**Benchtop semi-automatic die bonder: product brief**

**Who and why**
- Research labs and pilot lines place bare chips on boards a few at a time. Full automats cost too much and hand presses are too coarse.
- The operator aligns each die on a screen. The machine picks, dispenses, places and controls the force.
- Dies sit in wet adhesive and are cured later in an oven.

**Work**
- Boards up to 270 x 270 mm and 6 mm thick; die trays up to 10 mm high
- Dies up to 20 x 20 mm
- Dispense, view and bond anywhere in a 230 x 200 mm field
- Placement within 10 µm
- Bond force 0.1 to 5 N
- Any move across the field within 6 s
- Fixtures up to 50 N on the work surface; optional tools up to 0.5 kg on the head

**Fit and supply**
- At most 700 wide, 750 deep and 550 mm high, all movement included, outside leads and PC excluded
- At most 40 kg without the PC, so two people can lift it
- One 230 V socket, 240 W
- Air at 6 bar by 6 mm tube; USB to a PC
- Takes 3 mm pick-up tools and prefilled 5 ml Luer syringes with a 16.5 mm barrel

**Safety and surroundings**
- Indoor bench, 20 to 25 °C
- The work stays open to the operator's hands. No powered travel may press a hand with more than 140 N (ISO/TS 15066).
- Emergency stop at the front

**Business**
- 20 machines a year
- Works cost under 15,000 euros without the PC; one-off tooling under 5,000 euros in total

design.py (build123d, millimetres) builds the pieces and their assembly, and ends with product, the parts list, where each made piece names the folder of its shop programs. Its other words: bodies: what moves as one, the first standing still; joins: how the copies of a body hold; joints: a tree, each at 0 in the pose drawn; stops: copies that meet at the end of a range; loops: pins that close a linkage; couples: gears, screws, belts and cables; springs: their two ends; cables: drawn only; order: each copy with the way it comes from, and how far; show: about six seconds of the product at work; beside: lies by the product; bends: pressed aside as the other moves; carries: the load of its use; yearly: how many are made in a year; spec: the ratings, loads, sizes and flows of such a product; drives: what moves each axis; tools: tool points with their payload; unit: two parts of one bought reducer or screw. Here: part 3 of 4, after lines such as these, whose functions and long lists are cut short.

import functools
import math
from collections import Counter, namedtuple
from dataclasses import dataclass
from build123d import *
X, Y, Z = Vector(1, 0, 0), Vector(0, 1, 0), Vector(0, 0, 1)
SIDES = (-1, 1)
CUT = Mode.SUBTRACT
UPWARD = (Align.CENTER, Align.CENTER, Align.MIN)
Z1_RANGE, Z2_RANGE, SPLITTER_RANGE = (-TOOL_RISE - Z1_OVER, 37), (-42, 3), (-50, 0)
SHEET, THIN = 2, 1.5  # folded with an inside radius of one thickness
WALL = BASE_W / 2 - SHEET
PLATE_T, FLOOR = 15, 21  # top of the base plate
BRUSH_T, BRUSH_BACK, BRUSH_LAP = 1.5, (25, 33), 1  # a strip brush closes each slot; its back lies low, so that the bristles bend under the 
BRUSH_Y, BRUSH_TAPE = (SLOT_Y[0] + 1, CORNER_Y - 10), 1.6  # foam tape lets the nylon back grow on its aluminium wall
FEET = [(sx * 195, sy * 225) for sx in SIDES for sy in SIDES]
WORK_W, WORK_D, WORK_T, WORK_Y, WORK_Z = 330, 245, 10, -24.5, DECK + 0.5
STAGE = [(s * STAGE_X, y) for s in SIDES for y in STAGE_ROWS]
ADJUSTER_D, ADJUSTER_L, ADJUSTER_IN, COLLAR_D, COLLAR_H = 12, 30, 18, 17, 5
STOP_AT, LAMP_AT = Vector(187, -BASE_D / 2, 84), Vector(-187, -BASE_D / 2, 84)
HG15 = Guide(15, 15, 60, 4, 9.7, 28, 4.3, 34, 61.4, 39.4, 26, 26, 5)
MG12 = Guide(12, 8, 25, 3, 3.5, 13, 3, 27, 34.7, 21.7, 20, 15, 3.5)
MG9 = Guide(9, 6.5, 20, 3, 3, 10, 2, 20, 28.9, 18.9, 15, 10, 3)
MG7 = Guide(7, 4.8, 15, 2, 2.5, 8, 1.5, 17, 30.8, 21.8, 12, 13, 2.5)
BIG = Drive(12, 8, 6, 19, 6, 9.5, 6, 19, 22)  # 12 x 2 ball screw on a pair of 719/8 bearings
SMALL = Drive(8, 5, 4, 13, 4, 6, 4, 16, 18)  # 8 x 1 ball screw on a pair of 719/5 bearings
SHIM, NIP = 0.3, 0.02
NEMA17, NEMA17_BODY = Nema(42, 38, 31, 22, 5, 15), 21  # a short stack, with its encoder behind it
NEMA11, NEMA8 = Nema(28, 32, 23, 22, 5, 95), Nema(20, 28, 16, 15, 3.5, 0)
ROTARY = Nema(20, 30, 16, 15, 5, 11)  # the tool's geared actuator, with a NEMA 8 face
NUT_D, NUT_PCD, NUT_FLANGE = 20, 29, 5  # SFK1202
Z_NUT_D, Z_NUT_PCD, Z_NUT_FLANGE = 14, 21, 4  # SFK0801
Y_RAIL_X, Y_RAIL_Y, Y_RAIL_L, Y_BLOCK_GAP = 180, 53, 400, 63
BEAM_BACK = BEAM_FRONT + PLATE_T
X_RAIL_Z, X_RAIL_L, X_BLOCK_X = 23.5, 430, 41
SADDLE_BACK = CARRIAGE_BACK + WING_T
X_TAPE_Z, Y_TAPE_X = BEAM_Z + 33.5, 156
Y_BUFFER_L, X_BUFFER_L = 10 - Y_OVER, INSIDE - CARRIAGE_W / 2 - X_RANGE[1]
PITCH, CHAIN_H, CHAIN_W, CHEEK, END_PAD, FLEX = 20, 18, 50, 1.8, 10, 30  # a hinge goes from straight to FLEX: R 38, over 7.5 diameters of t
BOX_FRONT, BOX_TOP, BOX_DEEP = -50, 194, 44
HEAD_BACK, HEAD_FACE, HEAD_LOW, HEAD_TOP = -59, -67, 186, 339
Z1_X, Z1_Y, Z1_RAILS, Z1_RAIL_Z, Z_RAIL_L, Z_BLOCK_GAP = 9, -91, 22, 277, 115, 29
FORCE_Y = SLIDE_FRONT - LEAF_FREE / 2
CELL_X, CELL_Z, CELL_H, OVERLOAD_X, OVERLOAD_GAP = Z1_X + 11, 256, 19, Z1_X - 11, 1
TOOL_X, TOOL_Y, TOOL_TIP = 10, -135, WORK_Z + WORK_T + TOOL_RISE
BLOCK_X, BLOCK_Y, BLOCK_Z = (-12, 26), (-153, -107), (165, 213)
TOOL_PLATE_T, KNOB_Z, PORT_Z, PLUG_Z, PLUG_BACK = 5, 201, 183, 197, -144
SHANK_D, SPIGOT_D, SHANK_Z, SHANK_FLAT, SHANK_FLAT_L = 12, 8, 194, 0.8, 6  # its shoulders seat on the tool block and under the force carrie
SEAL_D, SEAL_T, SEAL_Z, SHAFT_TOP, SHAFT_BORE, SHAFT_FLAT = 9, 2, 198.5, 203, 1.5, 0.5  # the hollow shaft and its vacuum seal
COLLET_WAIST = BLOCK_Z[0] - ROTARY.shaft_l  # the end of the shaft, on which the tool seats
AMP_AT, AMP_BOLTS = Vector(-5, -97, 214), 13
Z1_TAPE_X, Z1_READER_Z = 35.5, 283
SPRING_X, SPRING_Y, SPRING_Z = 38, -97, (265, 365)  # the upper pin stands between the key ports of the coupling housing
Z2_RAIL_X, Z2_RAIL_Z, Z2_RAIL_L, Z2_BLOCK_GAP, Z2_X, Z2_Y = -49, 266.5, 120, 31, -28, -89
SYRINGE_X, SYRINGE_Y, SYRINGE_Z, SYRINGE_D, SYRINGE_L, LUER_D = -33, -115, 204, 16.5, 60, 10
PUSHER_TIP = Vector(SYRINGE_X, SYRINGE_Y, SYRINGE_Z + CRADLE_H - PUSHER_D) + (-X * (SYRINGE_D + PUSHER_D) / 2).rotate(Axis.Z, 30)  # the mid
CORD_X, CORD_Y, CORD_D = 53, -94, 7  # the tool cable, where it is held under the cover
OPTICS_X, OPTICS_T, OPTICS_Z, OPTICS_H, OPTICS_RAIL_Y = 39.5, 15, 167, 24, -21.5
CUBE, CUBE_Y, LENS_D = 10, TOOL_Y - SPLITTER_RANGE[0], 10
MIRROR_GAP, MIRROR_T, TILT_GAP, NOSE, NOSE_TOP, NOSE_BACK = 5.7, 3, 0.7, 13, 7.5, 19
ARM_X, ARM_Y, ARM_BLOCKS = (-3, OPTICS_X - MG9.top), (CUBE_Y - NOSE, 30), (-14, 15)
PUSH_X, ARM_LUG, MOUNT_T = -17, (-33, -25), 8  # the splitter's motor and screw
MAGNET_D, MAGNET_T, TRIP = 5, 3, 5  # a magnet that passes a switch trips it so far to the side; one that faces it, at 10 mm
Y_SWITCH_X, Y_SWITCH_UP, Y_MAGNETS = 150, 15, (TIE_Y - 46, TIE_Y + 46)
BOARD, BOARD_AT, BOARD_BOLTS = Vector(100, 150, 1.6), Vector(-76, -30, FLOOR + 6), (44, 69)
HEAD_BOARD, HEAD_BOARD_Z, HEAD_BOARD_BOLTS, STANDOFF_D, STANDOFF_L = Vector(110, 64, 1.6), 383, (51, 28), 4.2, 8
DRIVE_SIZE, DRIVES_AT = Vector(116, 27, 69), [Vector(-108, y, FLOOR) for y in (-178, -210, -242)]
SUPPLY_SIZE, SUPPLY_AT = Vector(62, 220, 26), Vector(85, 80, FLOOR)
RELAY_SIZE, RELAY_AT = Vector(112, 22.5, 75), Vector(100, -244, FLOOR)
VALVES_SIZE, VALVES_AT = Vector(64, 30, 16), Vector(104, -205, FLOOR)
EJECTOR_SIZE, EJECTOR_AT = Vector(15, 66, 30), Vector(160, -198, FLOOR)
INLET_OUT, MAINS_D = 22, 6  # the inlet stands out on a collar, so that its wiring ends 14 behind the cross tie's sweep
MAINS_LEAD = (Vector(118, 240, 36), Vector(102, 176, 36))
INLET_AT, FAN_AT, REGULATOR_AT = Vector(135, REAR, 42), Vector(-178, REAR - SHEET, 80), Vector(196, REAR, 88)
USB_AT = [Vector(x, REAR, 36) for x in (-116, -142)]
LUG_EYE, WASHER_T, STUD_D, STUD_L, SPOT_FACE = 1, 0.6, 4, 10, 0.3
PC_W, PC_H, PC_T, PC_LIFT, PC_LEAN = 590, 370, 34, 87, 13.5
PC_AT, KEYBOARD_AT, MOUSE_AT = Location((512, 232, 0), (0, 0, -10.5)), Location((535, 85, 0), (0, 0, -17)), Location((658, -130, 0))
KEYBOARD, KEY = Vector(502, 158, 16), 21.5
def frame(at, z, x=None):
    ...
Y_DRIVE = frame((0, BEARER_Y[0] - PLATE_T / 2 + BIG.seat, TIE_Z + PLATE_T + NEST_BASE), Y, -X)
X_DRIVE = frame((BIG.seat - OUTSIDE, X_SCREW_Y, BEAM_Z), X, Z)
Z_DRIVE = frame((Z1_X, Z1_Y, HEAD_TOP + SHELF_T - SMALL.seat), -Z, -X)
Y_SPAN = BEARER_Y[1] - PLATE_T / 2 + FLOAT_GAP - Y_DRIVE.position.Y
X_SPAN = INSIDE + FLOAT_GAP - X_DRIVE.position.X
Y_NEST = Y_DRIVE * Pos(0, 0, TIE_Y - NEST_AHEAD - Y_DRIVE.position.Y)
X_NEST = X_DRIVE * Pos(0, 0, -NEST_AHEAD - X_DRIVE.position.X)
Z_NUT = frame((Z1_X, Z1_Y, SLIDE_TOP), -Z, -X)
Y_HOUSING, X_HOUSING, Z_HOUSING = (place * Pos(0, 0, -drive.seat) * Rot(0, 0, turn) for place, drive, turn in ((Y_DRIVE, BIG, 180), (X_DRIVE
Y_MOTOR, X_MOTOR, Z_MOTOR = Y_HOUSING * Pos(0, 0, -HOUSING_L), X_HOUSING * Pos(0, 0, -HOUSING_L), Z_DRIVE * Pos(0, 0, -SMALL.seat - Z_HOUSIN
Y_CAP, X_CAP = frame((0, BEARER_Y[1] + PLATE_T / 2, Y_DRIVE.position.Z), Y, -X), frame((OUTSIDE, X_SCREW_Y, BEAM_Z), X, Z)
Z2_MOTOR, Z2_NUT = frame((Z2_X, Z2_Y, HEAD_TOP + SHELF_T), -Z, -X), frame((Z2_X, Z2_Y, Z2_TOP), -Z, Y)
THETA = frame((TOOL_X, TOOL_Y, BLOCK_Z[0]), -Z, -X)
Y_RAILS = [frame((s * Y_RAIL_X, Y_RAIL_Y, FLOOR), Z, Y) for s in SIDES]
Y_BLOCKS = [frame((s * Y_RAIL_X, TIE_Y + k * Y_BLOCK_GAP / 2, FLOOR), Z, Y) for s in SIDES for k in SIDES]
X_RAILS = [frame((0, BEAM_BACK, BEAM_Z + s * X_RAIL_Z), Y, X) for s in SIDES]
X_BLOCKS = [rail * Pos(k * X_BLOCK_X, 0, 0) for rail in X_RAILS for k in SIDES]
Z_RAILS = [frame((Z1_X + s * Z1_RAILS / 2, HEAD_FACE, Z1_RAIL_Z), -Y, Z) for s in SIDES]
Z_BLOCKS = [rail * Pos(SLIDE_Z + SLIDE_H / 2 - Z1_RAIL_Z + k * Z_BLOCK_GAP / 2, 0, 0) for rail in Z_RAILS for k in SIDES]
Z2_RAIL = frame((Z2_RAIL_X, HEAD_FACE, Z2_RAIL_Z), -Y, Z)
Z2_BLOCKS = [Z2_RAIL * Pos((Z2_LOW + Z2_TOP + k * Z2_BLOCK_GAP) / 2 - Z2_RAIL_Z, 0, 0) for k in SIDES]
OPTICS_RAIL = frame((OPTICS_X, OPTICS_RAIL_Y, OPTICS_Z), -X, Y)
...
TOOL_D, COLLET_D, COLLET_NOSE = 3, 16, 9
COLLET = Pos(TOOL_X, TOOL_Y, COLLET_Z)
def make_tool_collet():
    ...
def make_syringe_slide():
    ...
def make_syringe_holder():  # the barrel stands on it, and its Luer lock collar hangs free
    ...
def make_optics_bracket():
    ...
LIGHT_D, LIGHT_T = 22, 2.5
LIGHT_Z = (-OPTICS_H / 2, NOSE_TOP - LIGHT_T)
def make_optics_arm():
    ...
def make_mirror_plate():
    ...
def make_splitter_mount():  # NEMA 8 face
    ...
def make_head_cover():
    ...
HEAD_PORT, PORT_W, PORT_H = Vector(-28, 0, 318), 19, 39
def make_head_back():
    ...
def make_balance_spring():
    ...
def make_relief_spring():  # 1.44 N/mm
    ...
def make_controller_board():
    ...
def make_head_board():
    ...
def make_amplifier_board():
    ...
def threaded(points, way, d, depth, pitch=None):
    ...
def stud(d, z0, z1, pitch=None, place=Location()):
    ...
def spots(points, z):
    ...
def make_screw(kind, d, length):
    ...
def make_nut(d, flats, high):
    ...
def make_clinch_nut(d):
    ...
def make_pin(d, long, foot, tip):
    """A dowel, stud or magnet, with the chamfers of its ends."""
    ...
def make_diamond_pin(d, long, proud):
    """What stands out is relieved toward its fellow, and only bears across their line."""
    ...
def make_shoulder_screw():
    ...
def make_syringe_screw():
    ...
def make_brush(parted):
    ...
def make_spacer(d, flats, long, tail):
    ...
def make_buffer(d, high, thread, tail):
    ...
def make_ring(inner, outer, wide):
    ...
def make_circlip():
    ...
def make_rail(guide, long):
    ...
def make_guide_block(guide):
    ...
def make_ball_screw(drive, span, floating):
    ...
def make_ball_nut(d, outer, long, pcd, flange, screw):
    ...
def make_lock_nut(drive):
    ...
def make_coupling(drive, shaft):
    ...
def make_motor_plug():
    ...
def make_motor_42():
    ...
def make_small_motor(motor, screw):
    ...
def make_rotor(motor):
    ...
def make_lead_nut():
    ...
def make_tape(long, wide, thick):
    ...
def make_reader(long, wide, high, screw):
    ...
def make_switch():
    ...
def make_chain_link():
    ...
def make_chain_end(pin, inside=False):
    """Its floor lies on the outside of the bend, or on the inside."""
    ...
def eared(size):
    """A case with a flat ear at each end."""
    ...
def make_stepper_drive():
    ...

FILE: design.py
@piece
def make_supply():
    with BuildPart() as supply:
        eared(SUPPLY_SIZE)
        for s in SIDES:
            block(about(SUPPLY_SIZE.X - 10), (s * (SUPPLY_SIZE.Y / 2 - 20), s * SUPPLY_SIZE.Y / 2), (12, SUPPLY_SIZE.Z), CUT)
    return supply.part


@piece
def make_safety_relay():
    with BuildPart() as relay:
        eared(RELAY_SIZE)
        for s in SIDES:
            block((s * 30, s * RELAY_SIZE.X / 2), about(RELAY_SIZE.Y), (RELAY_SIZE.Z - 16, RELAY_SIZE.Z), CUT)
    return relay.part


@piece
def make_valves():
    with BuildPart() as valves:
        eared(VALVES_SIZE)
        for x in row(2, 18):
            block(about(15, x), about(VALVES_SIZE.Y - 4), (VALVES_SIZE.Z, VALVES_SIZE.Z + 32))
            rod(9, 0, 6, place=frame((x, VALVES_SIZE.Y / 2, 8), Y))
        block(about(15, -9), about(VALVES_SIZE.Y - 4), (VALVES_SIZE.Z, VALVES_SIZE.Z + 64))  # the dispensing station stands on its pressure regulator
    return valves.part


@piece
def make_ejector():
    with BuildPart() as ejector:
        eared(EJECTOR_SIZE)
        rod(11, EJECTOR_SIZE.Z, EJECTOR_SIZE.Z + 14, place=Pos(0, -14, 0))
    return ejector.part


@piece
def make_terminal_strip():
    with BuildPart() as strip:
        eared(STRIP)
        holes([Vector(x, s * 4, 14) for x in row(10, 3.5) for s in SIDES], -Z, 2.5, 2)
    return strip.part


@piece
def make_earth_lug():
    with BuildPart() as lug:
        rod(8, 0, LUG_EYE)
        block((0, 14), about(4), (0, LUG_EYE))
        block((7, 14), about(4), (LUG_EYE, 4))
        rod(4.3, 0, LUG_EYE, CUT)
    return lug.part


@piece
def make_grommet():
    groove, rim = GROMMET_D / 2, GROMMET_D / 2 + 2
    with BuildPart() as grommet:
        revolve(turned((5, 1.5), (rim, 1.5), (rim, 0), (groove, 0), (groove, -SHEET), (rim, -SHEET), (rim, -SHEET - 1.5), (5, -SHEET - 1.5)))
    return grommet.part


@piece
def make_port_grommet():
    with BuildPart() as grommet:
        for grow, z0, z1, mode in ((2, -1.5, 0, Mode.ADD), (0, 0, THIN, Mode.ADD), (2, THIN, THIN + 1.5, Mode.ADD), (-1.5, -1.5, THIN + 1.5, CUT)):
            extrude(rounded(Plane.XY.offset(z0), about(PORT_W + 2 * grow), about(PORT_H + 2 * grow), 8.5 + grow), z1 - z0, mode=mode)
    return grommet.part


@piece
def make_cord_grip(d, aside, high):
    eye = frame((aside, 0, high), Y)
    with BuildPart() as grip:
        rod(5, 0, high)
        stud(3, 0, -6)
        rod(d + 2.4, -3, 3, place=eye)
        rod(d, -3, 3, CUT, eye)
    return grip.part


CORD_EYE, MAINS_EYE = (CORD_D, CORD_X - CORD_GRIP.position.X, HEAD_FACE - CORD_Y), (MAINS_D, 0, MAINS_LEAD[0].Z - FLOOR)


@piece
def make_fan():
    with BuildPart() as fan:
        extrude(rounded(Plane.XY, about(60), about(60), 4), 15)
        rod(56, 0, 15, CUT)
        rod(26, 1, 15)
        with PolarLocations(20, 7):
            with Locations(Pos(0, 0, 8) * Rot(35, 0, 0)):
                Box(18, 13, 1)
        threaded(spots(square(50), 0), Z, 4, 15)
    return fan.part


@piece
def make_inlet():
    with BuildPart() as inlet:
        extrude(rounded(Plane.XY, about(66), about(32), 4), 3)
        extrude(rounded(Plane.XY, about(INLET_CUT[0] - 0.5), about(INLET_CUT[1] - 0.5), 1.5), -28)
        extrude(rounded(Plane.XY.offset(-28), about(45), about(24), 3), -24)  # the boot over its terminals
        extrude(profile(Plane.XY.offset(3), (-4, -8), (20, -8), (20, 4), (15, 9), (1, 9), (-4, 4)), 16, dir=-Z, mode=CUT)
        block((-20, -9), about(18), (3, 6))
        for x, y in ((1, -2), (8, 2), (15, -2)):
            block(about(2, x), about(4, y), (-13, 1))
        holes(spots([(-29, 0), (29, 0)], 0), Z, CLEARANCE[3], 3)
    return inlet.part


@piece
def make_panel_part(head, high, d, pitch, long, mouth):
    """A lamp or socket with a threaded barrel."""
    with BuildPart() as part:
        rod(head, 0, high)
        fillet(part.edges().sort_by(Axis.Z)[-1], high / 2)
        stud(d, 0, -long, pitch)
        if mouth:
            rod(mouth, high, -3, CUT)
    return part.part


@piece
def make_panel_nut(d, flats, pitch):
    with BuildPart() as nut:
        hexagon(flats, 0, 3)
        threaded([Vector()], Z, d, 3, pitch)
    return nut.part


@piece
def make_stop_button():
    with BuildPart() as button:
        revolve(turned((0, 0), (13.5, 0), (13.5, 7), (11, 7), (11, 9), (14, 9), (14, 13), (12, 15), (11, 23), (0, 23)))
        fillet(button.edges().group_by(Axis.Z)[-1], 3)
        stud(22, 0, -14, 1)
    return button.part


@piece
def make_stop_contacts():
    with BuildPart() as contacts:
        extrude(rounded(Plane.XY, about(30), about(30), 3), 14)
        for s in SIDES:
            block(about(10, s * 7), about(30), (14, 40))
        threaded([Vector()], Z, 22, 12, 1)
    return contacts.part


@piece
def make_regulator():
    with BuildPart() as regulator:
        block(about(28), (0, 28), (-24, 10))
        rod(22, 10, 47, place=Pos(0, 15, 0))
        fillet(regulator.edges().sort_by(Axis.Z)[-1], 4)
        rod(22, -60, -24, place=Pos(0, 15, 0))
        rod(10, 0, 12, place=frame((0, 0, -16), -Y))
        rod(11, 0, 12, place=frame((14, 15, -16), X))  # 6 mm push-in inlet
        rod(6, 2, 12, CUT, frame((14, 15, -16), X))
        threaded([Vector(s * 9, 0, 0) for s in SIDES], Y, 4, 8)
    return regulator.part


@piece
def make_load_cell():
    with BuildPart() as cell:
        Box(16.5, 6.4, CELL_H, align=UPWARD)
        for s in SIDES:
            block((s * -5, s * 9), about(7), about(0.8, CELL_H / 2 + s * 3.6), CUT)
            threaded([Vector(0, 0, CELL_H / 2 * (1 + s))], -s * Z, 3, 4.8)
    return cell.part


@piece
def make_spring_pin():
    with BuildPart() as pin:
        revolve(turned((0, -PIN_IN), (PIN_D / 2, -PIN_IN), (PIN_D / 2, 0.5), (1, 0.5), (1, 10.5), (PIN_D / 2, 10.5), (PIN_D / 2, 11.5), (0, 11.5)))
    return pin.part


@piece
def make_fitting():
    with BuildPart() as fitting:
        stud(5, 0, -4)
        hexagon(9, 0, 4)
        rod(8, 4, 12)
        rod(6, 0, 7, place=frame((0, 0, 7), X + Y + Z * 0.6))
        rod(2.5, -4, 8, CUT)
        rod(4, 0, 7, CUT, frame((0, 0, 7), X + Y + Z * 0.6))
    return fitting.part


@piece
def make_tool_plug():
    with BuildPart() as plug:
        extrude(rounded(Plane.XY, about(28), (-8, 4.5), 3.5), 16)
        chamfer(plug.edges().group_by(Axis.Z)[-1], 1)
        rod(8, 16, 19, place=Pos(-3, -2, 0))
        clear(PLUG, PLUG_SCREWS, thick=16)
    return plug.part


PLUG = Pos(sum(PLUG_SCREWS.points, Vector()) / 2)


@piece
def make_vacuum_tool():
    with BuildPart() as tool:
        revolve(turned((0.25, 0), (0.5, 0), (TOOL_D / 2 - 0.01, 2.5), (TOOL_D / 2 - 0.01, COLLET_WAIST - TOOL_TIP), (0.6, COLLET_WAIST - TOOL_TIP), (0.6, 3), (0.25, 2)))
    return tool.part


PISTON_Z, NEEDLE_L = 44.5, SYRINGE_Z - (WORK_Z + WORK_T - Z2_RANGE[0])


@piece
def make_syringe():
    r = SYRINGE_D / 2
    with BuildPart() as barrel:
        revolve(turned((1, -8), (LUER_D / 2, -8), (LUER_D / 2, 0), (r, 0), (r, SYRINGE_L), (r - 1, SYRINGE_L), (r - 1, 1), (1, 1)))
        extrude(rounded(Plane.XY.offset(SYRINGE_L), about(30), about(SYRINGE_D + 1), 6), -1.5)
        rod(SYRINGE_D - 2, 1, SYRINGE_L, CUT)
    return barrel.part


@piece
def make_slug(d, z0, z1):
    with BuildPart() as slug:
        rod(d, z0, z1)
    return slug.part


@piece
def make_needle():
    with BuildPart() as needle:
        revolve(turned((0.2, -NEEDLE_L), (0.6, -NEEDLE_L), (2.4, -12), (4.5, -10), (4.5, -8), (1, -8)))
    return needle.part


@piece
def make_syringe_adapter():
    with BuildPart() as adapter:
        extrude(rounded(Plane.XY.offset(-3), about(36, -1), about(19), 6), 8)
        block(about(30.2), about(20), (-3, 0), CUT)
        rod(6, 5, 20)
        rod(2.5, 0, 20, CUT)
    return adapter.part


@piece
def make_glass(thick):
    with BuildPart() as glass:
        Box(CUBE, thick, CUBE)
    return glass.part


LENS_L = ARM_Y[1] - CUBE_Y - 8


@piece
def make_lens():
    with BuildPart() as lens:
        rod(LENS_D, -LENS_L, 0)
        rod(26, 0, 10)  # the focusing cell
        stud(25.4, 10, 14, 0.794)  # C-mount
    return lens.part


@piece
def make_camera():
    with BuildPart() as camera:
        extrude(rounded(Plane.XY, about(29), about(29), 2), 30)
        threaded([Vector()], Z, 25.4, 5, 0.794)  # C-mount
    return camera.part


@piece
def make_splitter_screw():
    """It doesn't turn: the motor's nut draws it through, between two stop collars."""
    lug, back = SADDLE_BACK + MOUNT_T - ARM_LUG[1], SPLITTER_RANGE[0] - NEMA8.length
    with BuildPart() as screw:
        rod(NEMA8.shaft, back, lug)
        rod(7, 1.5, 4.5)
        rod(7, back - 3, back)
        hexagon(5, lug - 3, lug)
        stud(3, lug, lug + 6)
    return screw.part


SCREEN = Pos(0, 0, PC_LIFT) * Rot(-PC_LEAN, 0, 0)
SCREEN_W, SCREEN_H, SCREEN_Z = PC_W - 18, PC_H - 46, PC_H / 2 + 6


@piece
def make_pc():
    face, wall = Plane(SCREEN * Plane.XZ.location), 2
    with BuildPart() as pc:
        extrude(rounded(face, about(PC_W), (0, PC_H), 9), -PC_T)
        extrude(rounded(face.offset(-wall), about(PC_W - 2 * wall), (wall, PC_H - wall), 7), 2 * wall - PC_T, mode=CUT)
        extrude(rounded(face, about(SCREEN_W + 3), about(SCREEN_H + 3, SCREEN_Z), 1), -1, mode=CUT)
        rod(9, -1, 0, CUT, face.location * Pos(0, PC_H - 8, 0))
        legs = [(-215, 0), (-165, 0), (-45, 30, 30), (45, 30, 30), (165, 0), (215, 0), (215, 6), (62, 56, 14), (62, PC_LIFT + 1), (-62, PC_LIFT + 1), (-62, 56, 14), (-215, 6)]
        extrude(profile(Plane.XZ, *legs), 10, dir=Y)
        extrude(profile(Plane.YZ, (2, 60), (10, 60), (150, 0), (165, 0), (165, 6), (14, 76), (2, 76)), 30, both=True)
    return pc.part


@piece
def make_screen():
    with BuildPart() as screen:
        extrude(rounded(Plane.XZ, about(SCREEN_W), about(SCREEN_H, SCREEN_Z), 1), -1)
    return screen.part


@piece
def make_keyboard():
    wide, deep, front = KEYBOARD
    slope = Pos(0, -deep / 2, front) * Rot(5, 0, 0)
    rows = [[1, -1, 1, 1, 1, 1, -0.5, 1, 1, 1, 1, -0.5, 1, 1, 1, 1, -0.4, 1, 1, 1], [1] * 13 + [2, -0.4, 1, 1, 1, -0.4, 1, 1, 1, 1],
            [1.5] + [1] * 12 + [1.5, -0.4, 1, 1, 1, -0.4, 1, 1, 1, 1], [1.75] + [1] * 11 + [2.25, -3.8, 1, 1, 1, 1],
            [2.25] + [1] * 10 + [2.75, -1.4, 1, -1.4, 1, 1, 1, 1], [1.25] * 3 + [6.25] + [1.25] * 4 + [-0.4, 1, 1, 1, -0.4, 2, 1, 1]]  # key widths; gaps are negative
    with BuildPart() as keyboard:
        extrude(rounded(Plane.XY, about(wide), about(deep), 9), 2 * front)
        split(bisect_by=Plane(slope), keep=Keep.BOTTOM)
        fillet(keyboard.faces().sort_by(Axis.Z)[-1].edges(), 3)
        extrude(rounded(Plane.XY.offset(2), about(wide - 4), about(deep - 4), 7), front - 5, mode=CUT)
        with BuildSketch(Plane(slope)) as keys:
            for k, widths in enumerate(rows):
                for n, w in enumerate(widths):
                    if w > 0:
                        with Locations(((sum(map(abs, widths[:n])) + w / 2 - 11.4) * KEY, deep - 20 - k * KEY)):
                            Rectangle(w * KEY - 3.5, KEY - 3.5)
        extrude(amount=4)
    return keyboard.part


@piece
def make_mouse():
    with BuildPart() as mouse:
        for z, long, wide, x in ((0, 88, 58, 0), (10, 106, 70, 0), (20, 100, 64, -2), (30, 74, 46, -6), (36, 30, 18, -10)):
            with BuildSketch(Plane.XY.offset(z)):
                with Locations((x, 0)):
                    Ellipse(long / 2, wide / 2)
        loft()
        with Locations(Pos(30, 0, 22) * Rot(90, 0, 0)):
            Cylinder(10, 6)
    return mouse.part


# ================================================================ Assembly

def fitted(kind, d, length):
    screw = make_screw(kind, d, length)
    return [frame(p - s.way * s.grip, -s.way) * screw for s in FIXINGS if (s.kind, s.d, s.length) == (kind, d, length) for p in s.points]


def clinch_nuts(d):
    return [frame(p + s.way * SHEET, s.way) * make_clinch_nut(d) for s in CLINCHED[d] for p in s.points]


def pairs(drive, *places):
    return [place * Pos(0, 0, -k * drive.width) for place in places for k in (1, 2)]

def couplings(drive, housing):
    return housing * Pos(0, 0, -standing_out(drive)[1])


def pinned(name):
    d, long = DOWELS[name.split()[-1].capitalize()]
    pin = make_diamond_pin(d, long, DOWEL_OUT if "dowel" in name else PIN_OUT) if name not in DOWELS else make_pin(d, long, d / 10, d / 10)
    return [place * pin for kind, _, _, place in PINS if kind == name]


MOTORS = (X_MOTOR, Z_MOTOR, Y_MOTOR)
FLOATING = [Y_DRIVE * Pos(0, 0, Y_SPAN), X_DRIVE * Pos(0, 0, X_SPAN)]
SYRINGE = Pos(SYRINGE_X, SYRINGE_Y, SYRINGE_Z)
LENS = frame((TOOL_X, ARM_Y[1], OPTICS_Z), Y, X)
Z_SPAN, STAY_L = 80, HEAD_REAR.position.Y - STAY.position.Y

if __name__ == "__main__":
    assembly = Compound(children=[
        BASE_PLATE * make_base_plate(),  # Base plate-1
        *[frame((x, y, FLOOR - PLATE_T), -Z) * make_buffer(30, FLOOR - PLATE_T, 6, 12) for x, y in FEET],  # Foot
        BEARERS[0] * make_front_bearer(),  # Front bearer-1
        BEARERS[1] * make_rear_bearer(),  # Rear bearer-1
        *[place * make_stage_bar() for place in BARS],  # Stage bar
        *[Pos(x, y, WORK_Z) * make_stage_adjuster() for x, y in STAGE],  # Stage adjuster
        WORK_AT * make_work_plate(),  # Work plate-1
        DECK_AT * make_deck(),  # Deck-1
        FRONT_PANEL * make_front_panel(),  # Front panel-1
        REAR_PANEL * make_rear_panel(),  # Rear panel-1
        SKIRT * make_side_skirt(),  # Side skirt-1
        TROUGH * make_chain_trough(),  # Chain trough-1
        *[frame((s * WALL, sum(BRUSH_Y) / 2, sum(BRUSH_BACK) / 2), -s * X, Y) * make_tape(BRUSH_Y[1] - BRUSH_Y[0], BRUSH_BACK[1] - BRUSH_BACK[0], BRUSH_TAPE) for s in SIDES],  # Brush tape
        Pos(BRUSH_TAPE - WALL, 0, 0) * make_brush(4),  # Left brush-1
        Pos(WALL - BRUSH_TAPE - BRUSH_T - 1, 0, 0) * make_brush(0.5),  # Right brush-1

        *[place * make_rail(HG15, Y_RAIL_L) for place in Y_RAILS],  # Y rail
        *[place * make_guide_block(HG15) for place in Y_BLOCKS],  # Y block
        Y_DRIVE * make_ball_screw(BIG, Y_SPAN, True),  # Y ball screw-1
        Y_NEST * make_ball_nut(BIG.d, NUT_D, 23, NUT_PCD, NUT_FLANGE, 4),  # Y ball nut-1
        X_DRIVE * make_ball_screw(BIG, X_SPAN, True),  # X ball screw-1
        X_NEST * make_ball_nut(BIG.d, NUT_D, 23, NUT_PCD, NUT_FLANGE, 4),  # X ball nut-1
        *[place * make_nut_housing() for place in (Y_NEST, X_NEST)],  # Nut housing
        *[place * make_ring(8, 11.5, BIG.width) for place in pairs(BIG, Y_DRIVE, X_DRIVE)],  # Thrust bearing inner
        *[place * make_ring(11.6, BIG.bearing, BIG.width) for place in pairs(BIG, Y_DRIVE, X_DRIVE)],  # Thrust bearing outer
        *[place * make_ring(6, 10.2, BIG.width) for place in FLOATING],  # Floating bearing inner
        *[place * make_ring(10.3, BIG.bearing, BIG.width) for place in FLOATING],  # Floating bearing outer
        *[place * Pos(0, 0, BIG.width + 0.05) * make_circlip() for place in FLOATING],  # Circlip
        *[place * Pos(0, 0, -2 * BIG.width) * make_lock_nut(BIG) for place in (Y_DRIVE, X_DRIVE)],  # Lock nut
        *[place * make_bearing_cap() for place in (Y_CAP, X_CAP)],  # Bearing cap
        *[place * Pos(0, 0, -2 * BIG.width - SHIM) * make_ring(15.5, BIG.bearing - 0.1, SHIM) for place in (Y_DRIVE, X_DRIVE)],  # Bearing shim
        Y_HOUSING * make_y_housing(),  # Y coupling housing-1
        couplings(BIG, Y_HOUSING) * make_coupling(BIG, NEMA17.shaft),  # Y coupling-1
        *[place * make_buffer(10, Y_BUFFER_L, 4, 6) for place in Y_BUFFERS],  # Y buffer
        frame((Y_TAPE_X, Y_RAIL_Y, FLOOR), Z, Y) * make_tape(290, 10, 1.5),  # Y scale-1
        Y_READER * make_reader(32, 10, 26, 3),  # Y read head-1
        *[place * make_switch() for place in SWITCHES],  # Limit switch
        *[Pos(p.X, p.Y, FLOOR) * make_spacer(3, 5.5, Y_SWITCH_UP, 6) for p in Y_SWITCH_SCREWS.points],  # Switch spacer
        *[place * make_pin(MAGNET_D, MAGNET_T, 0.15, 0.15) for place in MAGNETS],  # Magnet

        TIE * make_cross_tie(),  # Cross tie-1
        LEFT_UPRIGHT * make_left_upright(),  # Left upright-1
        RIGHT_UPRIGHT * make_right_upright(),  # Right upright-1
        BEAM * make_beam(),  # Beam-1
        *[place * make_beam_cover() for place in BEAM_COVERS],  # Beam cover
        *[place * make_rail(MG12, X_RAIL_L) for place in X_RAILS],  # X rail
        *[place * make_guide_block(MG12) for place in X_BLOCKS],  # X block
        X_HOUSING * make_x_housing(),  # X coupling housing-1
        couplings(BIG, X_HOUSING) * make_coupling(BIG, NEMA17.shaft),  # X coupling-1
        *[place * make_motor_42() for place in MOTORS],  # Motor
        *[place * make_rotor(NEMA17) for place in MOTORS],  # Rotor
        *[place * make_motor_plug() for place in MOTORS],  # Motor plug
        *[place * make_buffer(10, X_BUFFER_L, 4, 6) for place in X_BUFFERS],  # X buffer
        frame((0, BEAM_BACK, X_TAPE_Z), Y, X) * make_tape(340, 6, 0.3),  # X scale-1
        *[place * make_reader(20, 7, 12, 2) for place in READERS],  # Read head
        BOX * make_junction_box(),  # Junction box-1
        GROMMET * make_grommet(),  # Grommet-1
        BOX_LID * make_junction_lid(),  # Junction lid-1
        *[place * make_spacer(4, 7, BOX_DEEP - SHEET, 8) for place in SPACERS],  # Lid spacer
        STRIP_AT * make_terminal_strip(),  # Terminal strip-1
        *[place * make_chain_anchor() for place in ANCHORS],  # Chain anchor
        PIN_ENDS[0] * make_chain_end(True),  # Chain pin end-1
        PIN_ENDS[1] * make_chain_end(True, True),  # Chain foot-1
        *[place * make_chain_end(False) for place in EYE_ENDS],  # Chain eye end
        *[place * make_chain_link() for place in LOW_LINKS[:-1] + ARCH_LINKS[:-1]],  # Chain link

        CARRIAGE * make_carriage(),  # Carriage-1
        SADDLE * make_saddle(),  # Saddle-1
        HEAD_PLATE * make_head_plate(),  # Head plate-1
        SHELF * make_motor_shelf(),  # Motor shelf-1
        COVER * make_head_cover(),  # Head cover-1
        HEAD_REAR * make_head_back(),  # Head back-1
        STAY * make_spacer(3, 5.5, STAY_L, 6),  # Head stay-1
        frame((HEAD_PORT.X, HEAD_REAR.position.Y, HEAD_PORT.Z), Y, X) * make_port_grommet(),  # Port grommet-1
        CORD_GRIP * make_cord_grip(*CORD_EYE),  # Cord grip-1
        HEAD_BOARD_AT * make_head_board(),  # Head board-1
        *[HEAD_BOARD_AT * Pos(x, y, -STANDOFF_L) * make_ring(3, STANDOFF_D, STANDOFF_L) for x, y in HEAD_BOARD_SPOTS],  # Standoff
        *[place * make_rail(MG9, Z_RAIL_L) for place in Z_RAILS + [OPTICS_RAIL]],  # Head rail
        *[place * make_guide_block(MG9) for place in Z_BLOCKS + OPTICS_BLOCKS],  # Head block
        Z_DRIVE * make_ball_screw(SMALL, Z_SPAN, False),  # Z ball screw-1
        Z_NUT * make_ball_nut(SMALL.d, Z_NUT_D, 12, Z_NUT_PCD, Z_NUT_FLANGE, 3),  # Z ball nut-1
        *[place * make_ring(5, 7.4, SMALL.width) for place in pairs(SMALL, Z_DRIVE)],  # Z bearing inner
        *[place * make_ring(7.5, SMALL.bearing, SMALL.width) for place in pairs(SMALL, Z_DRIVE)],  # Z bearing outer
        Z_DRIVE * Pos(0, 0, -2 * SMALL.width) * make_lock_nut(SMALL),  # Z lock nut-1
        Z_DRIVE * Pos(0, 0, -2 * SMALL.width - SHIM) * make_ring(10, SMALL.bearing - 0.1, SHIM),  # Z bearing shim-1
        Z_HOUSING * make_z_housing(),  # Z coupling housing-1
        couplings(SMALL, Z_HOUSING) * make_coupling(SMALL, NEMA17.shaft),  # Z coupling-1
        frame((Z1_TAPE_X, HEAD_FACE, Z1_READER_Z + sum(Z1_RANGE) / 2), -Y, Z) * make_tape(72, 6, 0.3),  # Z scale-1
        *[place * make_spring_pin() for place in SPRING_PINS],  # Spring pin
        Pos(SPRING_X, SPRING_Y, SPRING_Z[0] + 1) * make_balance_spring(),  # Balance spring-1

        SLIDE * make_bond_slide(),  # Bond slide-1
        CARRIER * make_force_carrier(),  # Force carrier-1
        *[place * make_leaf_spring() for place in LEAVES],  # Leaf spring
        *[place * make_clamp_bar() for place in CLAMPS],  # Clamp bar
        Pos(CELL_X, FORCE_Y, CELL_Z) * make_load_cell(),  # Load cell-1
        Pos(CELL_X, FORCE_Y, CELL_Z + CELL_H) * make_relief_spring(),  # Relief spring-1
        Pos(CELL_X, FORCE_Y, CELL_Z + CELL_H) * make_shoulder_screw(),  # Shoulder screw-1
        Pos(OVERLOAD_SCREW.points[0]) * make_nut(3, 5.5, 2.4),  # Overload nut-1
        frame(AMP_AT, -Y, X) * make_amplifier_board(),  # Amplifier board-1
        Pos(TOOL_X, FORCE_Y, SHANK_Z) * make_head_shank(),  # Head shank-1
        TOOL_BLOCK * make_tool_block(),  # Tool block-1
        TOOL_PLATE * make_tool_plate(),  # Tool plate-1
        frame((BLOCK_X[1] + 1, FORCE_Y, KNOB_Z), X) * make_clamp_knob(),  # Clamp knob-1
        frame((TOOL_X + 1, BLOCK_Y[0], PORT_Z), -Y) * make_panel_part(17, 3, 12, 1, 4, 10),  # Tool socket-1
        PLUG * make_tool_plug(),  # Tool plug-1
        Pos(TOOL_X, TOOL_Y, BLOCK_Z[1]) * make_fitting(),  # Vacuum fitting-1
        Pos(TOOL_X, TOOL_Y, SEAL_Z) * make_ring(ROTARY.shaft - 0.04, SEAL_D + 0.04, SEAL_T),  # Shaft seal-1
        THETA * make_small_motor(ROTARY, 2),  # Theta motor-1
        THETA * make_rotor(ROTARY),  # Theta rotor-1
        COLLET * make_tool_collet(),  # Tool collet-1
        Pos(TOOL_X, TOOL_Y, TOOL_TIP) * make_vacuum_tool(),  # Vacuum tool-1

        Z2_RAIL * make_rail(MG7, Z2_RAIL_L),  # Syringe rail-1
        *[place * make_guide_block(MG7) for place in Z2_BLOCKS],  # Syringe block
        Z2_MOTOR * make_small_motor(NEMA11, 2.5),  # Syringe motor-1
        Z2_MOTOR * make_rotor(NEMA11),  # Syringe lead screw-1
        Z2_NUT * make_lead_nut(),  # Syringe nut-1
        Z2_SLIDE * make_syringe_slide(),  # Syringe slide-1
        HOLDER * make_syringe_holder(),  # Syringe holder-1
        frame(PUSHER_TIP, -X) * make_syringe_screw(),  # Syringe screw-1
        SYRINGE * make_syringe(),  # Syringe barrel-1
        SYRINGE * make_slug(SYRINGE_D - 2, 1, PISTON_Z),  # Adhesive-1
        SYRINGE * make_slug(SYRINGE_D - 2, PISTON_Z, PISTON_Z + 8),  # Syringe piston-1
        SYRINGE * make_needle(),  # Needle-1
        SYRINGE * Pos(0, 0, SYRINGE_L) * make_syringe_adapter(),  # Syringe adapter-1

        OPTICS_BRACKET * make_optics_bracket(),  # Optics bracket-1
        ARM * make_optics_arm(),  # Optics arm-1
        ARM * make_glass(CUBE),  # Splitter cube-1
        ARM * Pos(0, -(CUBE + MIRROR_T) / 2 - MIRROR_GAP, 0) * make_glass(MIRROR_T),  # Mirror-1
        MIRROR_PLATE * make_mirror_plate(),  # Mirror plate-1
        *[ARM * Pos(0, 0, z) * make_ring(CUBE + 2, LIGHT_D, LIGHT_T) for z in LIGHT_Z],  # Ring light
        LENS * make_lens(),  # Lens-1
        LENS * Pos(0, 0, 10) * make_camera(),  # Camera-1
        SPLITTER_MOUNT * make_splitter_mount(),  # Splitter mount-1
        SPLITTER_MOTOR * make_small_motor(NEMA8, 2),  # Splitter motor-1
        SPLITTER_MOTOR * make_splitter_screw(),  # Splitter screw-1

        Pos(BOARD_AT) * make_controller_board(),  # Controller board-1
        *[Pos(BOARD_AT.X + x, BOARD_AT.Y + y, FLOOR) * make_spacer(3, 5.5, BOARD_AT.Z - FLOOR, 6) for x, y in BOARD_SPOTS],  # Board spacer
        *[Pos(at) * make_stepper_drive() for at in DRIVES_AT],  # Stepper drive
        Pos(SUPPLY_AT) * make_supply(),  # Power supply-1
        Pos(RELAY_AT) * make_safety_relay(),  # Safety relay-1
        Pos(VALVES_AT) * make_valves(),  # Valve block-1
        Pos(EJECTOR_AT) * make_ejector(),  # Vacuum ejector-1
        Pos(REGULATOR_AT) * make_regulator(),  # Air regulator-1
        *[place * Pos(0, 0, WASHER_T) * make_earth_lug() for place in EARTHS],  # Earth lug
        *[place * make_ring(4.3, 8, WASHER_T) for place in EARTHS],  # Toothed washer
        *[place * Pos(0, 0, -SHEET) * make_pin(STUD_D, STUD_L, 0, 0.45) for place in EARTHS[2:]],  # Earth stud
        *[place * Pos(0, 0, LUG_EYE + WASHER_T) * make_nut(4, 7, 3.2) for place in EARTHS[2:]],  # Earth nut
        frame(FAN_AT, -Y, X) * make_fan(),  # Fan-1
        INLET_COLLAR * make_inlet_collar(),  # Inlet collar-1
        INLET_COLLAR * Pos(0, 0, INLET_OUT) * make_inlet(),  # Mains inlet-1
        MAINS_GRIP * make_cord_grip(*MAINS_EYE),  # Mains grip-1
        *[frame(at, Y) * make_panel_part(20, 2, 16, 1, 14, 12) for at in USB_AT],  # USB socket
        *[frame(at - SHEET * Y, -Y, Z) * make_panel_nut(16, 19, 1) for at in USB_AT],  # Socket nut
        frame(STOP_AT, -Y) * make_ring(22.3, 56, 1),  # Stop legend-1
        frame(STOP_AT - Y, -Y) * make_stop_button(),  # Stop button-1
        frame(STOP_AT + SHEET * Y, Y, X) * make_stop_contacts(),  # Stop contacts-1
        frame(LAMP_AT, -Y) * make_panel_part(10, 2, 8, 0.75, 18, 0),  # Lamp-1
        frame(LAMP_AT + SHEET * Y, Y) * make_panel_nut(8, 10, 0.75),  # Lamp nut-1
        PC_AT * make_pc(),  # PC-1
        PC_AT * SCREEN * make_screen(),  # PC screen-1
        KEYBOARD_AT * make_keyboard(),  # Keyboard-1
        MOUSE_AT * make_mouse(),  # Mouse-1

        *pinned("Dowel"),  # Dowel
        *pinned("Diamond dowel"),  # Diamond dowel
        *pinned("Pin"),  # Pin
        *pinned("Diamond pin"),  # Diamond pin
        *clinch_nuts(3),  # Clinch nut M3
        *clinch_nuts(4),  # Clinch nut M4
        *fitted(BUTTON, 3, 6),  # Button screw M3x6
        *fitted(BUTTON, 3, 8),  # Button screw M3x8
        *fitted(BUTTON, 4, 8),  # Button screw M4x8
        *fitted(BUTTON, 4, 10),  # Button screw M4x10
        *fitted(CAP, 2, 5),  # Cap screw M2x5
        *fitted(CAP, 2, 6),  # Cap screw M2x6
        *fitted(CAP, 2, 8),  # Cap screw M2x8
        *fitted(CAP, 2, 12),  # Cap screw M2x12
        *fitted(CAP, 2, 16),  # Cap screw M2x16
        *fitted(CAP, 2.5, 8),  # Cap screw M2.5x8
        *fitted(CAP, 3, 6),  # Cap screw M3x6
        *fitted(CAP, 3, 8),  # Cap screw M3x8
        *fitted(CAP, 3, 10),  # Cap screw M3x10
        *fitted(CAP, 3, 12),  # Cap screw M3x12
        *fitted(CAP, 3, 16),  # Cap screw M3x16
        *fitted(CAP, 3, 30),  # Cap screw M3x30
        *fitted(CAP, 4, 8),  # Cap screw M4x8
        *fitted(CAP, 4, 12),  # Cap screw M4x12
        *fitted(CAP, 4, 16),  # Cap screw M4x16
        *fitted(CAP, 4, 20),  # Cap screw M4x20
        *fitted(CAP, 4, 55),  # Cap screw M4x55
        *fitted(CAP, 4, 70),  # Cap screw M4x70
        *fitted(CAP, 6, 20),  # Cap screw M6x20
        *fitted(CAP, 6, 30),  # Cap screw M6x30
        *fitted(CAP, 6, 40),  # Cap screw M6x40
        *fitted(CAP, 6, 50),  # Cap screw M6x50
        *fitted(GRUB, 2, 3),  # Set screw M2x3
        *fitted(GRUB, 2, 4),  # Set screw M2x4
        *fitted(GRUB, 3, 5),  # Set screw M3x5
        *fitted(GRUB, 3, 6),  # Set screw M3x6
        *fitted(GRUB, 3, 16),  # Set screw M3x16
        *fitted(GRUB, 4, 8),  # Set screw M4x8
    ])


# ================================================================ Product

def copies(name, *numbers):
    return [f"{name}-{n}" for n in numbers or (1,)]


def ones(*names):
    return [f"{name}-1" for name in names]


def upto(name, last, first=1):
    return copies(name, *range(first, last + 1))


def nuts_of(screws):
    sets = CLINCHED[screws.d]
    before = sum(len(s.points) for s in sets[:sets.index(screws)])
    return upto(f"Clinch nut M{screws.d}", before + len(screws.points), before + 1)


ALU, ALU_SHEET, STAINLESS = "aluminium 6061-T6", "aluminium 5052-H32", "stainless steel 303"
BLACK, BARE, WHITE, BLACK_COAT = "#17181a anodised", "aluminium", "#eeefee paint", "#0d0e11 paint"


def made(name, material, finish, **more):
    return {name: {"folder": name.lower().replace(" ", "_"), "material": material, "finish": finish, **more}}


def bought(name, what, grams, finish="steel", material="steel", part=None, **more):
    threads = [{"male": b.kind == "stud", "d": b.d, "pitch": b.pitch, "from": list(b.at), "to": list(b.at + b.way * b.depth)} for b in getattr(part, "bores", ()) if b.pitch]
    return {name: {"bought": what, "grams": grams, "finish": finish, "material": material, **({"threads": threads} if threads else {}), **more}}


def thread(male, d, pitch, start, end):
    return {"male": male, "d": d, "pitch": pitch, "from": list(start), "to": list(end)}


def planned(part, d):
    return [thread(False, b.d, b.pitch, b.at, b.at + b.way * b.depth) for b in part.bores if b.pitch and b.d == d]


GUIDE_15, GUIDE_12 = "linear guide HGR15 x 400 with HGH15CA blocks", "linear guide MGN12 x 430 with MGN12C blocks"
GUIDE_9, GUIDE_7 = "linear guide MGN9 x 115, black chromed, with MGN9C blocks", "linear guide MGN7 x 120, black chromed, with MGN7H blocks"
SCREW_Y, SCREW_X, SCREW_Z = (f"ground ball screw {size} C3 with flange nut" for size in ("12 x 2 x 408", "12 x 2 x 500", "8 x 1 x 100"))

MOTOR_42 = "closed-loop stepper motor NEMA 17, short stack 21 mm and encoder 17 mm, 0.16 N m, 24 V 1 A"
MOTOR_28, MOTOR_20 = "stepper motor NEMA 11, 24 V 0.67 A, with lead screw Tr5 x 1 and nut", "non-captive linear stepper actuator NEMA 8, lead 4 mm, 24 V 0.5 A, with stop collars"
ACTUATOR = "hollow-shaft micro rotary actuator 20 x 30: stepper motor 24 V 0.25 A, backlash-free strain wave gear 1:120, preloaded output bearings for 100 N axial, index sensor"
THRUST, Z_THRUST = (f"angular contact ball bearing {size}, of a matched pair, back to back" for size in ("719/8, 8 x 19 x 6", "719/5, 5 x 13 x 4"))
CHAIN, FILLED = "energy chain, pitch 20, 50 x 18, R 38, self-supporting, with dividers and end brackets", "prefilled 5 ml syringe with tapered tip and air adapter"
COMPUTER = "all-in-one PC, 24 inch"
STOP = "emergency stop button 22 mm, 2 NC contacts 24 V 3 A"
DARK, GREEN = "black plastic", "#2f7d4a plastic"

PIECES = [
    *(made(name, ALU, BARE) for name in ("Base plate", "Front bearer", "Rear bearer", "Nut housing", "Carriage")),
    *(made(name, ALU, BLACK) for name in ("Cross tie", "Left upright", "Right upright", "Beam", "Y coupling housing", "X coupling housing", "Z coupling housing", "Bearing cap",
                                          "Chain anchor", "Saddle", "Head plate", "Motor shelf", "Bond slide", "Tool plate", "Syringe slide", "Optics bracket", "Optics arm", "Splitter mount", "Mirror plate", "Inlet collar")),
    made("Work plate", ALU, "#34373c anodised"),
    made("Force carrier", ALU, BLACK),
    made("Tool block", ALU, BLACK, threads=planned(make_tool_block(), 4)),
    made("Stage bar", ALU, BARE, threads=planned(make_stage_bar(), ADJUSTER_D)),
    *(made(name, ALU_SHEET, WHITE) for name in ("Deck", "Side skirt", "Head cover", "Head back")),
    *(made(name, ALU_SHEET, BLACK_COAT) for name in ("Front panel", "Rear panel", "Chain trough", "Beam cover", "Junction box", "Junction lid")),
    made("Stage adjuster", STAINLESS, "stainless steel", threads=[thread(True, ADJUSTER_D, 1, -ADJUSTER_L * Z, -(COLLAR_H + ADJUSTER_NECK[1]) * Z)]),
    made("Clamp knob", STAINLESS, "stainless steel", threads=[thread(True, 4, 0.7, -KNOB_STEM * Z, -2 * Z)]),
    made("Head shank", STAINLESS, "stainless steel"),
    made("Tool collet", ALU, BLACK),
    made("Syringe holder", STAINLESS, "stainless steel"),
    made("Clamp bar", ALU, BLACK),
    made("Leaf spring", "stainless spring steel 301", "stainless steel", flexible=True),
    *(made(name, "stainless steel 304", "stainless steel") for name in ("Balance spring", "Relief spring")),
    *(made(name, "FR4", GREEN) for name in ("Controller board", "Head board")),
    made("Amplifier board", "FR4", "#0f3b2e plastic"),

    bought("Y rail", GUIDE_15, 580), bought("Y block", GUIDE_15, 180, part=make_guide_block(HG15)),
    bought("X rail", GUIDE_12, 280), bought("X block", GUIDE_12, 34, part=make_guide_block(MG12)),
    bought("Head rail", GUIDE_9, 44, "blackened steel"), bought("Head block", GUIDE_9, 16, "blackened steel", part=make_guide_block(MG9)),
    bought("Syringe rail", GUIDE_7, 26, "blackened steel"), bought("Syringe block", GUIDE_7, 15, "blackened steel", part=make_guide_block(MG7)),
    bought("Y ball screw", SCREW_Y, 320, part=make_ball_screw(BIG, Y_SPAN, True)), bought("Y ball nut", SCREW_Y, 65),
    bought("X ball screw", SCREW_X, 400, part=make_ball_screw(BIG, X_SPAN, True)), bought("X ball nut", SCREW_X, 65),
    bought("Z ball screw", SCREW_Z, 32, part=make_ball_screw(SMALL, Z_SPAN, False)), bought("Z ball nut", SCREW_Z, 20),
    bought("Thrust bearing inner", THRUST, 2.5), bought("Thrust bearing outer", THRUST, 4.7),
    bought("Z bearing inner", Z_THRUST, 0.7), bought("Z bearing outer", Z_THRUST, 1.7),
    {"Floating bearing inner": {"bought": "BEARING 626"}, "Floating bearing outer": {"bought": "BEARING 626"}},
    bought("Circlip", "circlip DIN 471 6 x 0.7", 0.1, "blackened steel", "spring steel", flexible=True),
    bought("Lock nut", "self-locking bearing nut M8 x 1", 4, part=make_lock_nut(BIG)), bought("Z lock nut", "self-locking bearing nut M5 x 0.5", 1, part=make_lock_nut(SMALL)),
    *(bought(f"{axis} coupling", f"bellows coupling with clamp hubs, {size}", grams, BARE, "aluminium") for axis, size, grams in (("Y", "19 x 22, 6 / 5", 14), ("X", "19 x 22, 6 / 5", 14), ("Z", "16 x 18, 4 / 5", 8))),
    bought("Bearing shim", "precision shim ring 15.5 x 19, 0.1 to 0.6 in steps of 0.02", 0.2), bought("Z bearing shim", "precision shim ring 10 x 13, 0.1 to 0.6 in steps of 0.02", 0.1),
    bought("Motor", MOTOR_42, 170, "#1d1e21 paint", part=make_motor_42()), bought("Rotor", MOTOR_42, 30), bought("Motor plug", "keyed motor and encoder plug, 12 poles, 24 V 3 A", 4, DARK, "PA6-GF30"),
    bought("Syringe motor", MOTOR_28, 90, BLACK_COAT, part=make_small_motor(NEMA11, 2.5)), bought("Syringe lead screw", MOTOR_28, 32), bought("Syringe nut", MOTOR_28, 2, DARK, "acetal (POM)"),
    bought("Theta motor", ACTUATOR, 40, BLACK_COAT, part=make_small_motor(ROTARY, 2)), bought("Theta rotor", ACTUATOR, 10),
    bought("Splitter motor", MOTOR_20, 55, BLACK_COAT, part=make_small_motor(NEMA8, 2)), bought("Splitter screw", MOTOR_20, 10, "stainless steel", part=make_splitter_screw()),
    bought("Foot", "rubber foot 30 x 6 with M6 stud", 14, "black rubber", part=make_buffer(30, FLOOR - PLATE_T, 6, 12)),
    bought("Y buffer", "rubber buffer 10 x 8 with M4 stud", 2, "black rubber", part=make_buffer(10, Y_BUFFER_L, 4, 6)),
    bought("X buffer", "rubber buffer 10 x 15 with M4 stud", 3, "black rubber", part=make_buffer(10, X_BUFFER_L, 4, 6)),
    bought("Y scale", "magnetic scale tape 10 x 290, self-adhesive", 18, DARK), bought("Y read head", "magnetic read head, 0.24 um, 5 V, RS-422 with reference mark", 25, BARE, "aluminium", make_reader(32, 10, 26, 3)),
    bought("X scale", "optical scale tape 6 x 340, self-adhesive", 4, "brass"), bought("Z scale", "optical scale tape 6 x 72, self-adhesive", 1, "brass"),
    bought("Read head", "optical read head, 0.1 um, 5 V, RS-422 with reference mark", 4, BLACK, "aluminium", make_reader(20, 7, 12, 2)),
    bought("Limit switch", "Hall proximity sensor, flat 8 x 23, 7 mT, 24 V PNP", 4, DARK, "PBT-GF30"), {"Magnet": {"bought": f"MAGNET {MAGNET_D}x{MAGNET_T}"}},
    *(bought(name, CHAIN, grams, "#1b1b1d plastic", "PA6-GF30") for name, grams in (("Chain link", 6), ("Chain pin end", 7), ("Chain foot", 7), ("Chain eye end", 7))),
    *(bought(f"{side} brush", "strip brush, 34 mm trim", 20, DARK, "PA6", flexible=True) for side in ("Left", "Right")),
    bought("Brush tape", f"double-sided acrylic foam tape 8 x {BRUSH_TAPE}", 3.6, "#55575b plastic", "foam"),
    bought("Switch spacer", "hexagon spacer M3 x 15, male-female", 3, "brass", "brass", make_spacer(3, 5.5, Y_SWITCH_UP, 6)),
    bought("Head stay", "hexagon spacer M3 x 28, male-female", 5, part=make_spacer(3, 5.5, STAY_L, 6)),
    bought("Lid spacer", "hexagon spacer M4 x 42, male-female", 14, "brass", "brass", make_spacer(4, 7, BOX_DEEP - SHEET, 8)),
    bought("Board spacer", "hexagon spacer M3 x 6, male-female", 1.4, "brass", "brass", make_spacer(3, 5.5, BOARD_AT.Z - FLOOR, 6)),
    bought("Spring pin", "grooved spring anchor pin 3 x 20", 0.8), bought("Shoulder screw", "shoulder screw 4 x 12, M3", 2, part=make_shoulder_screw()),
    bought("Syringe screw", "acetal set screw M5 x 14 with a round tip", 0.4, DARK, "acetal (POM)", make_syringe_screw()),
    bought("Load cell", "miniature S-beam load cell 10 N, 2 mV/V, 3 to 5 V, with its own stops for 100 N", 9, BARE, "aluminium", make_load_cell()),
    bought("Tool socket", "push-pull socket M12 x 1 for optional tools, 24 V 1 A", 5, "chrome", "brass", make_panel_part(17, 3, 12, 1, 4, 10)),
    bought("Tool plug", "keyed plug and socket, 12 poles, 24 V 2 A", 7, "#1f5c9e plastic", "PA6-GF30"),
    bought("Vacuum fitting", "push-in elbow M5 with sealing washer, for 4 mm tube", 5, "chrome", "brass", make_fitting()),
    bought("Shaft seal", "rotary shaft lip seal G 5 x 9 x 2", 0.2, "black rubber", "rubber NBR"),
    bought("Vacuum tool", "hardened pick-up tool 3 x 7.5", 0.3),
    bought("Syringe barrel", FILLED, 4, "clear", "PP"), bought("Adhesive", FILLED, 8, "#8fa8cf plastic", "PP"), bought("Syringe piston", FILLED, 1, "white plastic", "HDPE"),
    bought("Needle", FILLED, 0.3, "#7f7cc4 plastic", "PP"), bought("Syringe adapter", FILLED, 4, "#55575b plastic", "acetal (POM)"),
    bought("Splitter cube", "beam splitter cube 10 mm", 2.5, "clear", "glass"), bought("Mirror", "front-surface mirror 10 x 10 x 3", 0.75, "chrome", "glass"),
    bought("Ring light", "LED ring light 22 mm, 5 V 0.5 W", 2, "white plastic", "PC"),
    bought("Lens", "tube lens 10 mm, 0.6 x, with a liquid focusing cell for working distances of 25 to 40, C-mount", 35, BLACK, "aluminium", make_lens()),
    bought("Camera", "USB camera 29 x 29 x 30, 12 MP, 1/1.7 inch, C-mount, with focus driver and two light outputs, 5 V 2 W", 45, BLACK, "aluminium", make_camera()),
    bought("Stepper drive", "closed-loop stepper drive 24 V 4 A, with torque limit and 3.3 V inputs", 250, BLACK, "aluminium"),
    bought("Power supply", "enclosed power supply 100-240 V to 24 V 10 A 240 W, with terminal covers", 560, BARE, "aluminium"),
    bought("Safety relay", "safety relay 24 V, two channels, 2 contacts 8 A, with screw-mounting feet", 190, "#e3c21b plastic", "PA6 V0"),
    bought("Valve block", "manifold with two 3/2 solenoid valves 24 V 1 W, and a proportional regulator 0.1 to 5 bar at the first", 270, "#8b9097 plastic", "aluminium"),
    bought("Vacuum ejector", "vacuum ejector with vacuum sensor 24 V", 60, "#8b9097 plastic", "PBT-GF30"),
    bought("Air regulator", "filter regulator 0.5 to 7 bar, 6 mm push-in", 120, "#2a2b2e plastic", "aluminium", make_regulator()),
    bought("Terminal strip", "terminal strip, 20 poles, push-in", 14, "#8b9097 plastic", "PA6 V0"),
    bought("Earth lug", "ring terminal M4", 1, "brass", "copper"), bought("Toothed washer", "toothed lock washer DIN 6798 A 4.3", 0.15),
    bought("Grommet", "cable grommet for a 16 mm hole", 1, "black rubber", "rubber EPDM"), bought("Port grommet", "oval cable grommet for a 19 x 39 hole", 2, "black rubber", "rubber EPDM"),
    bought("Cord grip", "stand-off cable clamp 7 mm with M3 stud", 5, "blackened steel", part=make_cord_grip(*CORD_EYE)),
    bought("Mains grip", "insulated stand-off cable clamp 6 mm with M3 stud", 3, DARK, "PA6 V0", make_cord_grip(*MAINS_EYE)),
    bought("Fan", "fan 60 x 15, 24 V 1.5 W", 35, DARK, "PBT-GF30", make_fan()),
    bought("Mains inlet", "IEC C14 inlet with two-pole switch and fuse T4A, 250 V, with insulating boot", 40, DARK, "PA6 V0"),
    bought("USB socket", "USB panel socket M16 x 1", 12, "chrome", "brass", make_panel_part(20, 2, 16, 1, 14, 12)),
    bought("Socket nut", "flat nut M16 x 1", 3, "chrome", "brass", make_panel_nut(16, 19, 1)),
    bought("Stop legend", "emergency stop legend disc", 3, "#d2c832 plastic", "ABS"),
    bought("Stop button", STOP, 20, "#c0222c plastic", "PA6", make_stop_button()), bought("Stop contacts", STOP, 30, DARK, "PA6", make_stop_contacts()),
    bought("Lamp", "LED indicator 8 mm, blue, 24 V 20 mA", 4, "#4f7dff plastic", "PC", make_panel_part(10, 2, 8, 0.75, 18, 0)),
    bought("Lamp nut", "flat nut M8 x 0.75", 1, "chrome", "brass", make_panel_nut(8, 10, 0.75)),
    bought("PC", COMPUTER, 3900, "#f2f2f0 plastic", "ABS"), bought("PC screen", COMPUTER, 1500, "#2b2b2e plastic", "glass"),
    bought("Keyboard", "wireless keyboard", 520, "#f4f3ee plastic", "ABS"), bought("Mouse", "wireless mouse", 80, "#f2f2f0 plastic", "ABS"),
    {"Overload nut": {"bought": "ISO4032 M3"}, "Earth nut": {"bought": "ISO4032 M4"}, "Earth stud": {"bought": f"STUD M{STUD_D}x{STUD_L}"}},
    *(bought(name, f"hardened dowel pin ISO 8734 {d} m6 x {long}", grams, material="bearing steel 100Cr6") for (name, (d, long)), grams in zip(DOWELS.items(), (2, 0.4))),
    *(bought(f"Diamond {name.lower()}", f"hardened diamond locating pin {d} m6 x {long}", grams, material="bearing steel 100Cr6") for (name, (d, long)), grams in zip(DOWELS.items(), (1.6, 0.4))),
    {"Standoff": {"bought": f"STANDOFF M3x{STANDOFF_L}"}},
    {f"Clinch nut M{d}": {"bought": f"CLINCH M{d}"} for d in CLINCHED},
    {s.name: {"bought": STANDARD[s.kind].format(f"M{s.d:g}x{s.length:g}"), "finish": "blackened steel" if s.name in (HEAD_SCREWS.name, Z2_BLOCK_SCREWS.name) else "stainless steel"} for s in FIXINGS},
]

LOW_BODIES = ["base", *(f"low link {k}" for k in range(1, len(LOW_LINKS))), "bridge"]
ARCH_BODIES = ["bridge", *(f"arch link {k}" for k in range(1, len(ARCH_LINKS))), "carriage"]
LINK_BODIES = LOW_BODIES[1:-1] + ARCH_BODIES[1:-1]


def spindle_parts(n):
    return copies("Thrust bearing inner", 2 * n - 1, 2 * n) + [f"{name}-{n}" for name in ("Floating bearing inner", "Circlip", "Lock nut")]


BODIES = {
    "base": ones("Base plate"),
    "y screw": ones("Y ball screw", "Y coupling") + copies("Rotor", 3) + spindle_parts(1),
    "bridge": ones("Cross tie", "Left upright", "Right upright", "Beam", "Y ball nut", "Nut housing", "Y read head", "X coupling housing", "Motor", "Motor plug", "X scale", "Junction box", "Grommet", "Junction lid", "Terminal strip", "Chain anchor", "Chain foot", "Chain eye end")
    + upto("Y block", 4) + upto("Beam cover", 2) + upto("X rail", 2) + upto("X buffer", 2) + upto("Lid spacer", 2) + copies("Limit switch", 3, 4) + copies("Thrust bearing outer", 3, 4) + upto("Magnet", 2)
    + [f"{name}-2" for name in ("Floating bearing outer", "Bearing cap", "Bearing shim")] + nuts_of(BOX_END_SCREWS) + nuts_of(ANCHOR_SCREWS[0]),
    "x screw": ones("X ball screw", "X coupling", "Rotor") + spindle_parts(2),
    "carriage": ones("Carriage", "Saddle", "Head plate", "Motor shelf", "Head cover", "Head back", "Head stay", "Port grommet", "Cord grip", "X ball nut", "Read head", "Head board", "Z bearing shim", "Z coupling housing", "Z scale", "Balance spring", "Syringe rail", "Syringe motor",
                     "Optics bracket", "Splitter mount", "Splitter motor") + upto("X block", 4) + upto("Head rail", 3) + upto("Standoff", 4) + upto("Limit switch", 7, 5) + copies("Magnet", 3, 4) + upto("Z bearing outer", 2)
    + [f"{name}-2" for name in ("Nut housing", "Motor", "Motor plug", "Spring pin", "Chain anchor", "Chain eye end")],
    "z screw": ones("Z ball screw", "Z coupling", "Z lock nut") + copies("Rotor", 2) + upto("Z bearing inner", 2),
    # The force carrier and all that hangs on it give 0.1 mm on the leaf springs, and 1 mm in an overload; the leaves only guide and are not preloaded; they are listed with the slide
    "bond slide": ones("Bond slide", "Force carrier", "Load cell", "Relief spring", "Shoulder screw", "Overload nut", "Amplifier board", "Head shank", "Tool block", "Tool plate", "Clamp knob", "Tool socket", "Tool plug", "Vacuum fitting", "Shaft seal", "Theta motor", "Z ball nut", "Spring pin")
    + upto("Head block", 4) + upto("Leaf spring", 2) + upto("Clamp bar", 4) + copies("Read head", 2) + copies("Magnet", 5),
    "spindle": ones("Theta rotor", "Tool collet", "Vacuum tool"),
    "syringe screw": ones("Syringe lead screw"),
    "syringe slide": ones("Syringe slide", "Syringe nut", "Syringe holder", "Syringe screw", "Syringe barrel", "Adhesive", "Syringe piston", "Needle", "Syringe adapter") + upto("Syringe block", 2) + copies("Magnet", 6),
    "splitter arm": ones("Optics arm", "Splitter cube", "Mirror", "Mirror plate", "Lens", "Camera", "Splitter screw") + upto("Ring light", 2) + copies("Head block", 5, 6) + copies("Magnet", 7),
    **{body: copies("Chain link", k + 1) for k, body in enumerate(LINK_BODIES)},
}
for screws in FIXINGS:
    BODIES[screws.body] += screws.copies
PIN_COPIES = [f"{name}-{sum(pin[0] == name for pin in PINS[:k + 1])}" for k, (name, *_) in enumerate(PINS)]
for copy, (_, body, *_) in zip(PIN_COPIES, PINS):
    BODIES[body].append(copy)

JOINS = [
    *([nut, sheet, "press"] for screws, sheet in ((INLET_SCREWS, "Rear panel-1"), (TROUGH_SCREWS, "Chain trough-1"), (BOX_END_SCREWS, "Junction box-1"), (ANCHOR_SCREWS[0], "Junction box-1")) for nut in nuts_of(screws)),
    *([nut, sheet, "press"] for screws in CORNER_SCREWS for nut, sheet in zip(nuts_of(screws), ones("Front panel", "Rear panel"))),
    *([copy, host, "press"] for copy, (_, _, host, _) in zip(PIN_COPIES, PINS)),
    *([post, "Head back-1", "press"] for post in upto("Standoff", 4)), ["Shaft seal-1", "Tool block-1", "press"],
    *([tape, part, "glue"] for tape, parts in zip(upto("Brush tape", 2), (ones("Chain trough", "Left brush"), ones("Side skirt", "Right brush"))) for part in parts),
    *([f"Earth stud-{k + 1}", sheet, "press"] for k, sheet in enumerate(ones("Rear panel", "Deck", "Front panel"))),
    # The inner rings sit on k5 journals; the outer rings slip into H7 seats, where the housings clamp them through their shims.
    *([ring, screw, "press"] for n, screw in ((1, "Y ball screw-1"), (2, "X ball screw-1")) for ring in spindle_parts(n)[:3]),
    *([ring, "Z ball screw-1", "press"] for ring in upto("Z bearing inner", 2)),
    ["Circlip-1", "Y ball screw-1", "snap"], ["Circlip-2", "X ball screw-1", "snap"], ["Grommet-1", "Junction box-1", "snap"], ["Port grommet-1", "Head back-1", "snap"],
    *([f"{axis} coupling-1", shaft, "clamp"] for axis, rotor in (("Y", "Rotor-3"), ("X", "Rotor-1"), ("Z", "Rotor-2")) for shaft in (f"{axis} ball screw-1", rotor)),
    ["Y scale-1", "Base plate-1", "glue"], ["X scale-1", "Beam-1", "glue"], ["Z scale-1", "Head plate-1", "glue"],
    *([f"Motor plug-{n}", f"Motor-{n}", "press"] for n in (1, 2, 3)),  # they are plugged in by hand and latch
    *([f"Magnet-{k + 1}", part, "glue"] for k, part in enumerate(ones("Cross tie", "Cross tie", "Carriage", "Carriage", "Bond slide", "Syringe slide", "Optics arm"))),
    ["Spring pin-1", "Bond slide-1", "press"], ["Spring pin-2", "Z coupling housing-1", "press"],
    *([part, "Optics arm-1", "glue"] for part in ("Splitter cube-1", "Ring light-1", "Ring light-2")), ["Mirror-1", "Mirror plate-1", "glue"],
]


def joint(name, kind, carrier, moves, at, axis, travel=None, **more):
    return {"name": name, "type": kind, "on": carrier, "moves": moves, "at": list(at), "axis": list(axis), **({"range": list(travel)} if travel else {}), **more}


def chain_joints(name, bodies, points, turns, axis):
    """Each hinge bends one way, from its back stop at straight to FLEX."""
    return [joint(f"{name} {k + 1}", "hinge", bodies[k], bodies[k + 1], points[k], axis, (-turns[k], FLEX - turns[k]), limp=True) for k in range(len(points) - 1)]
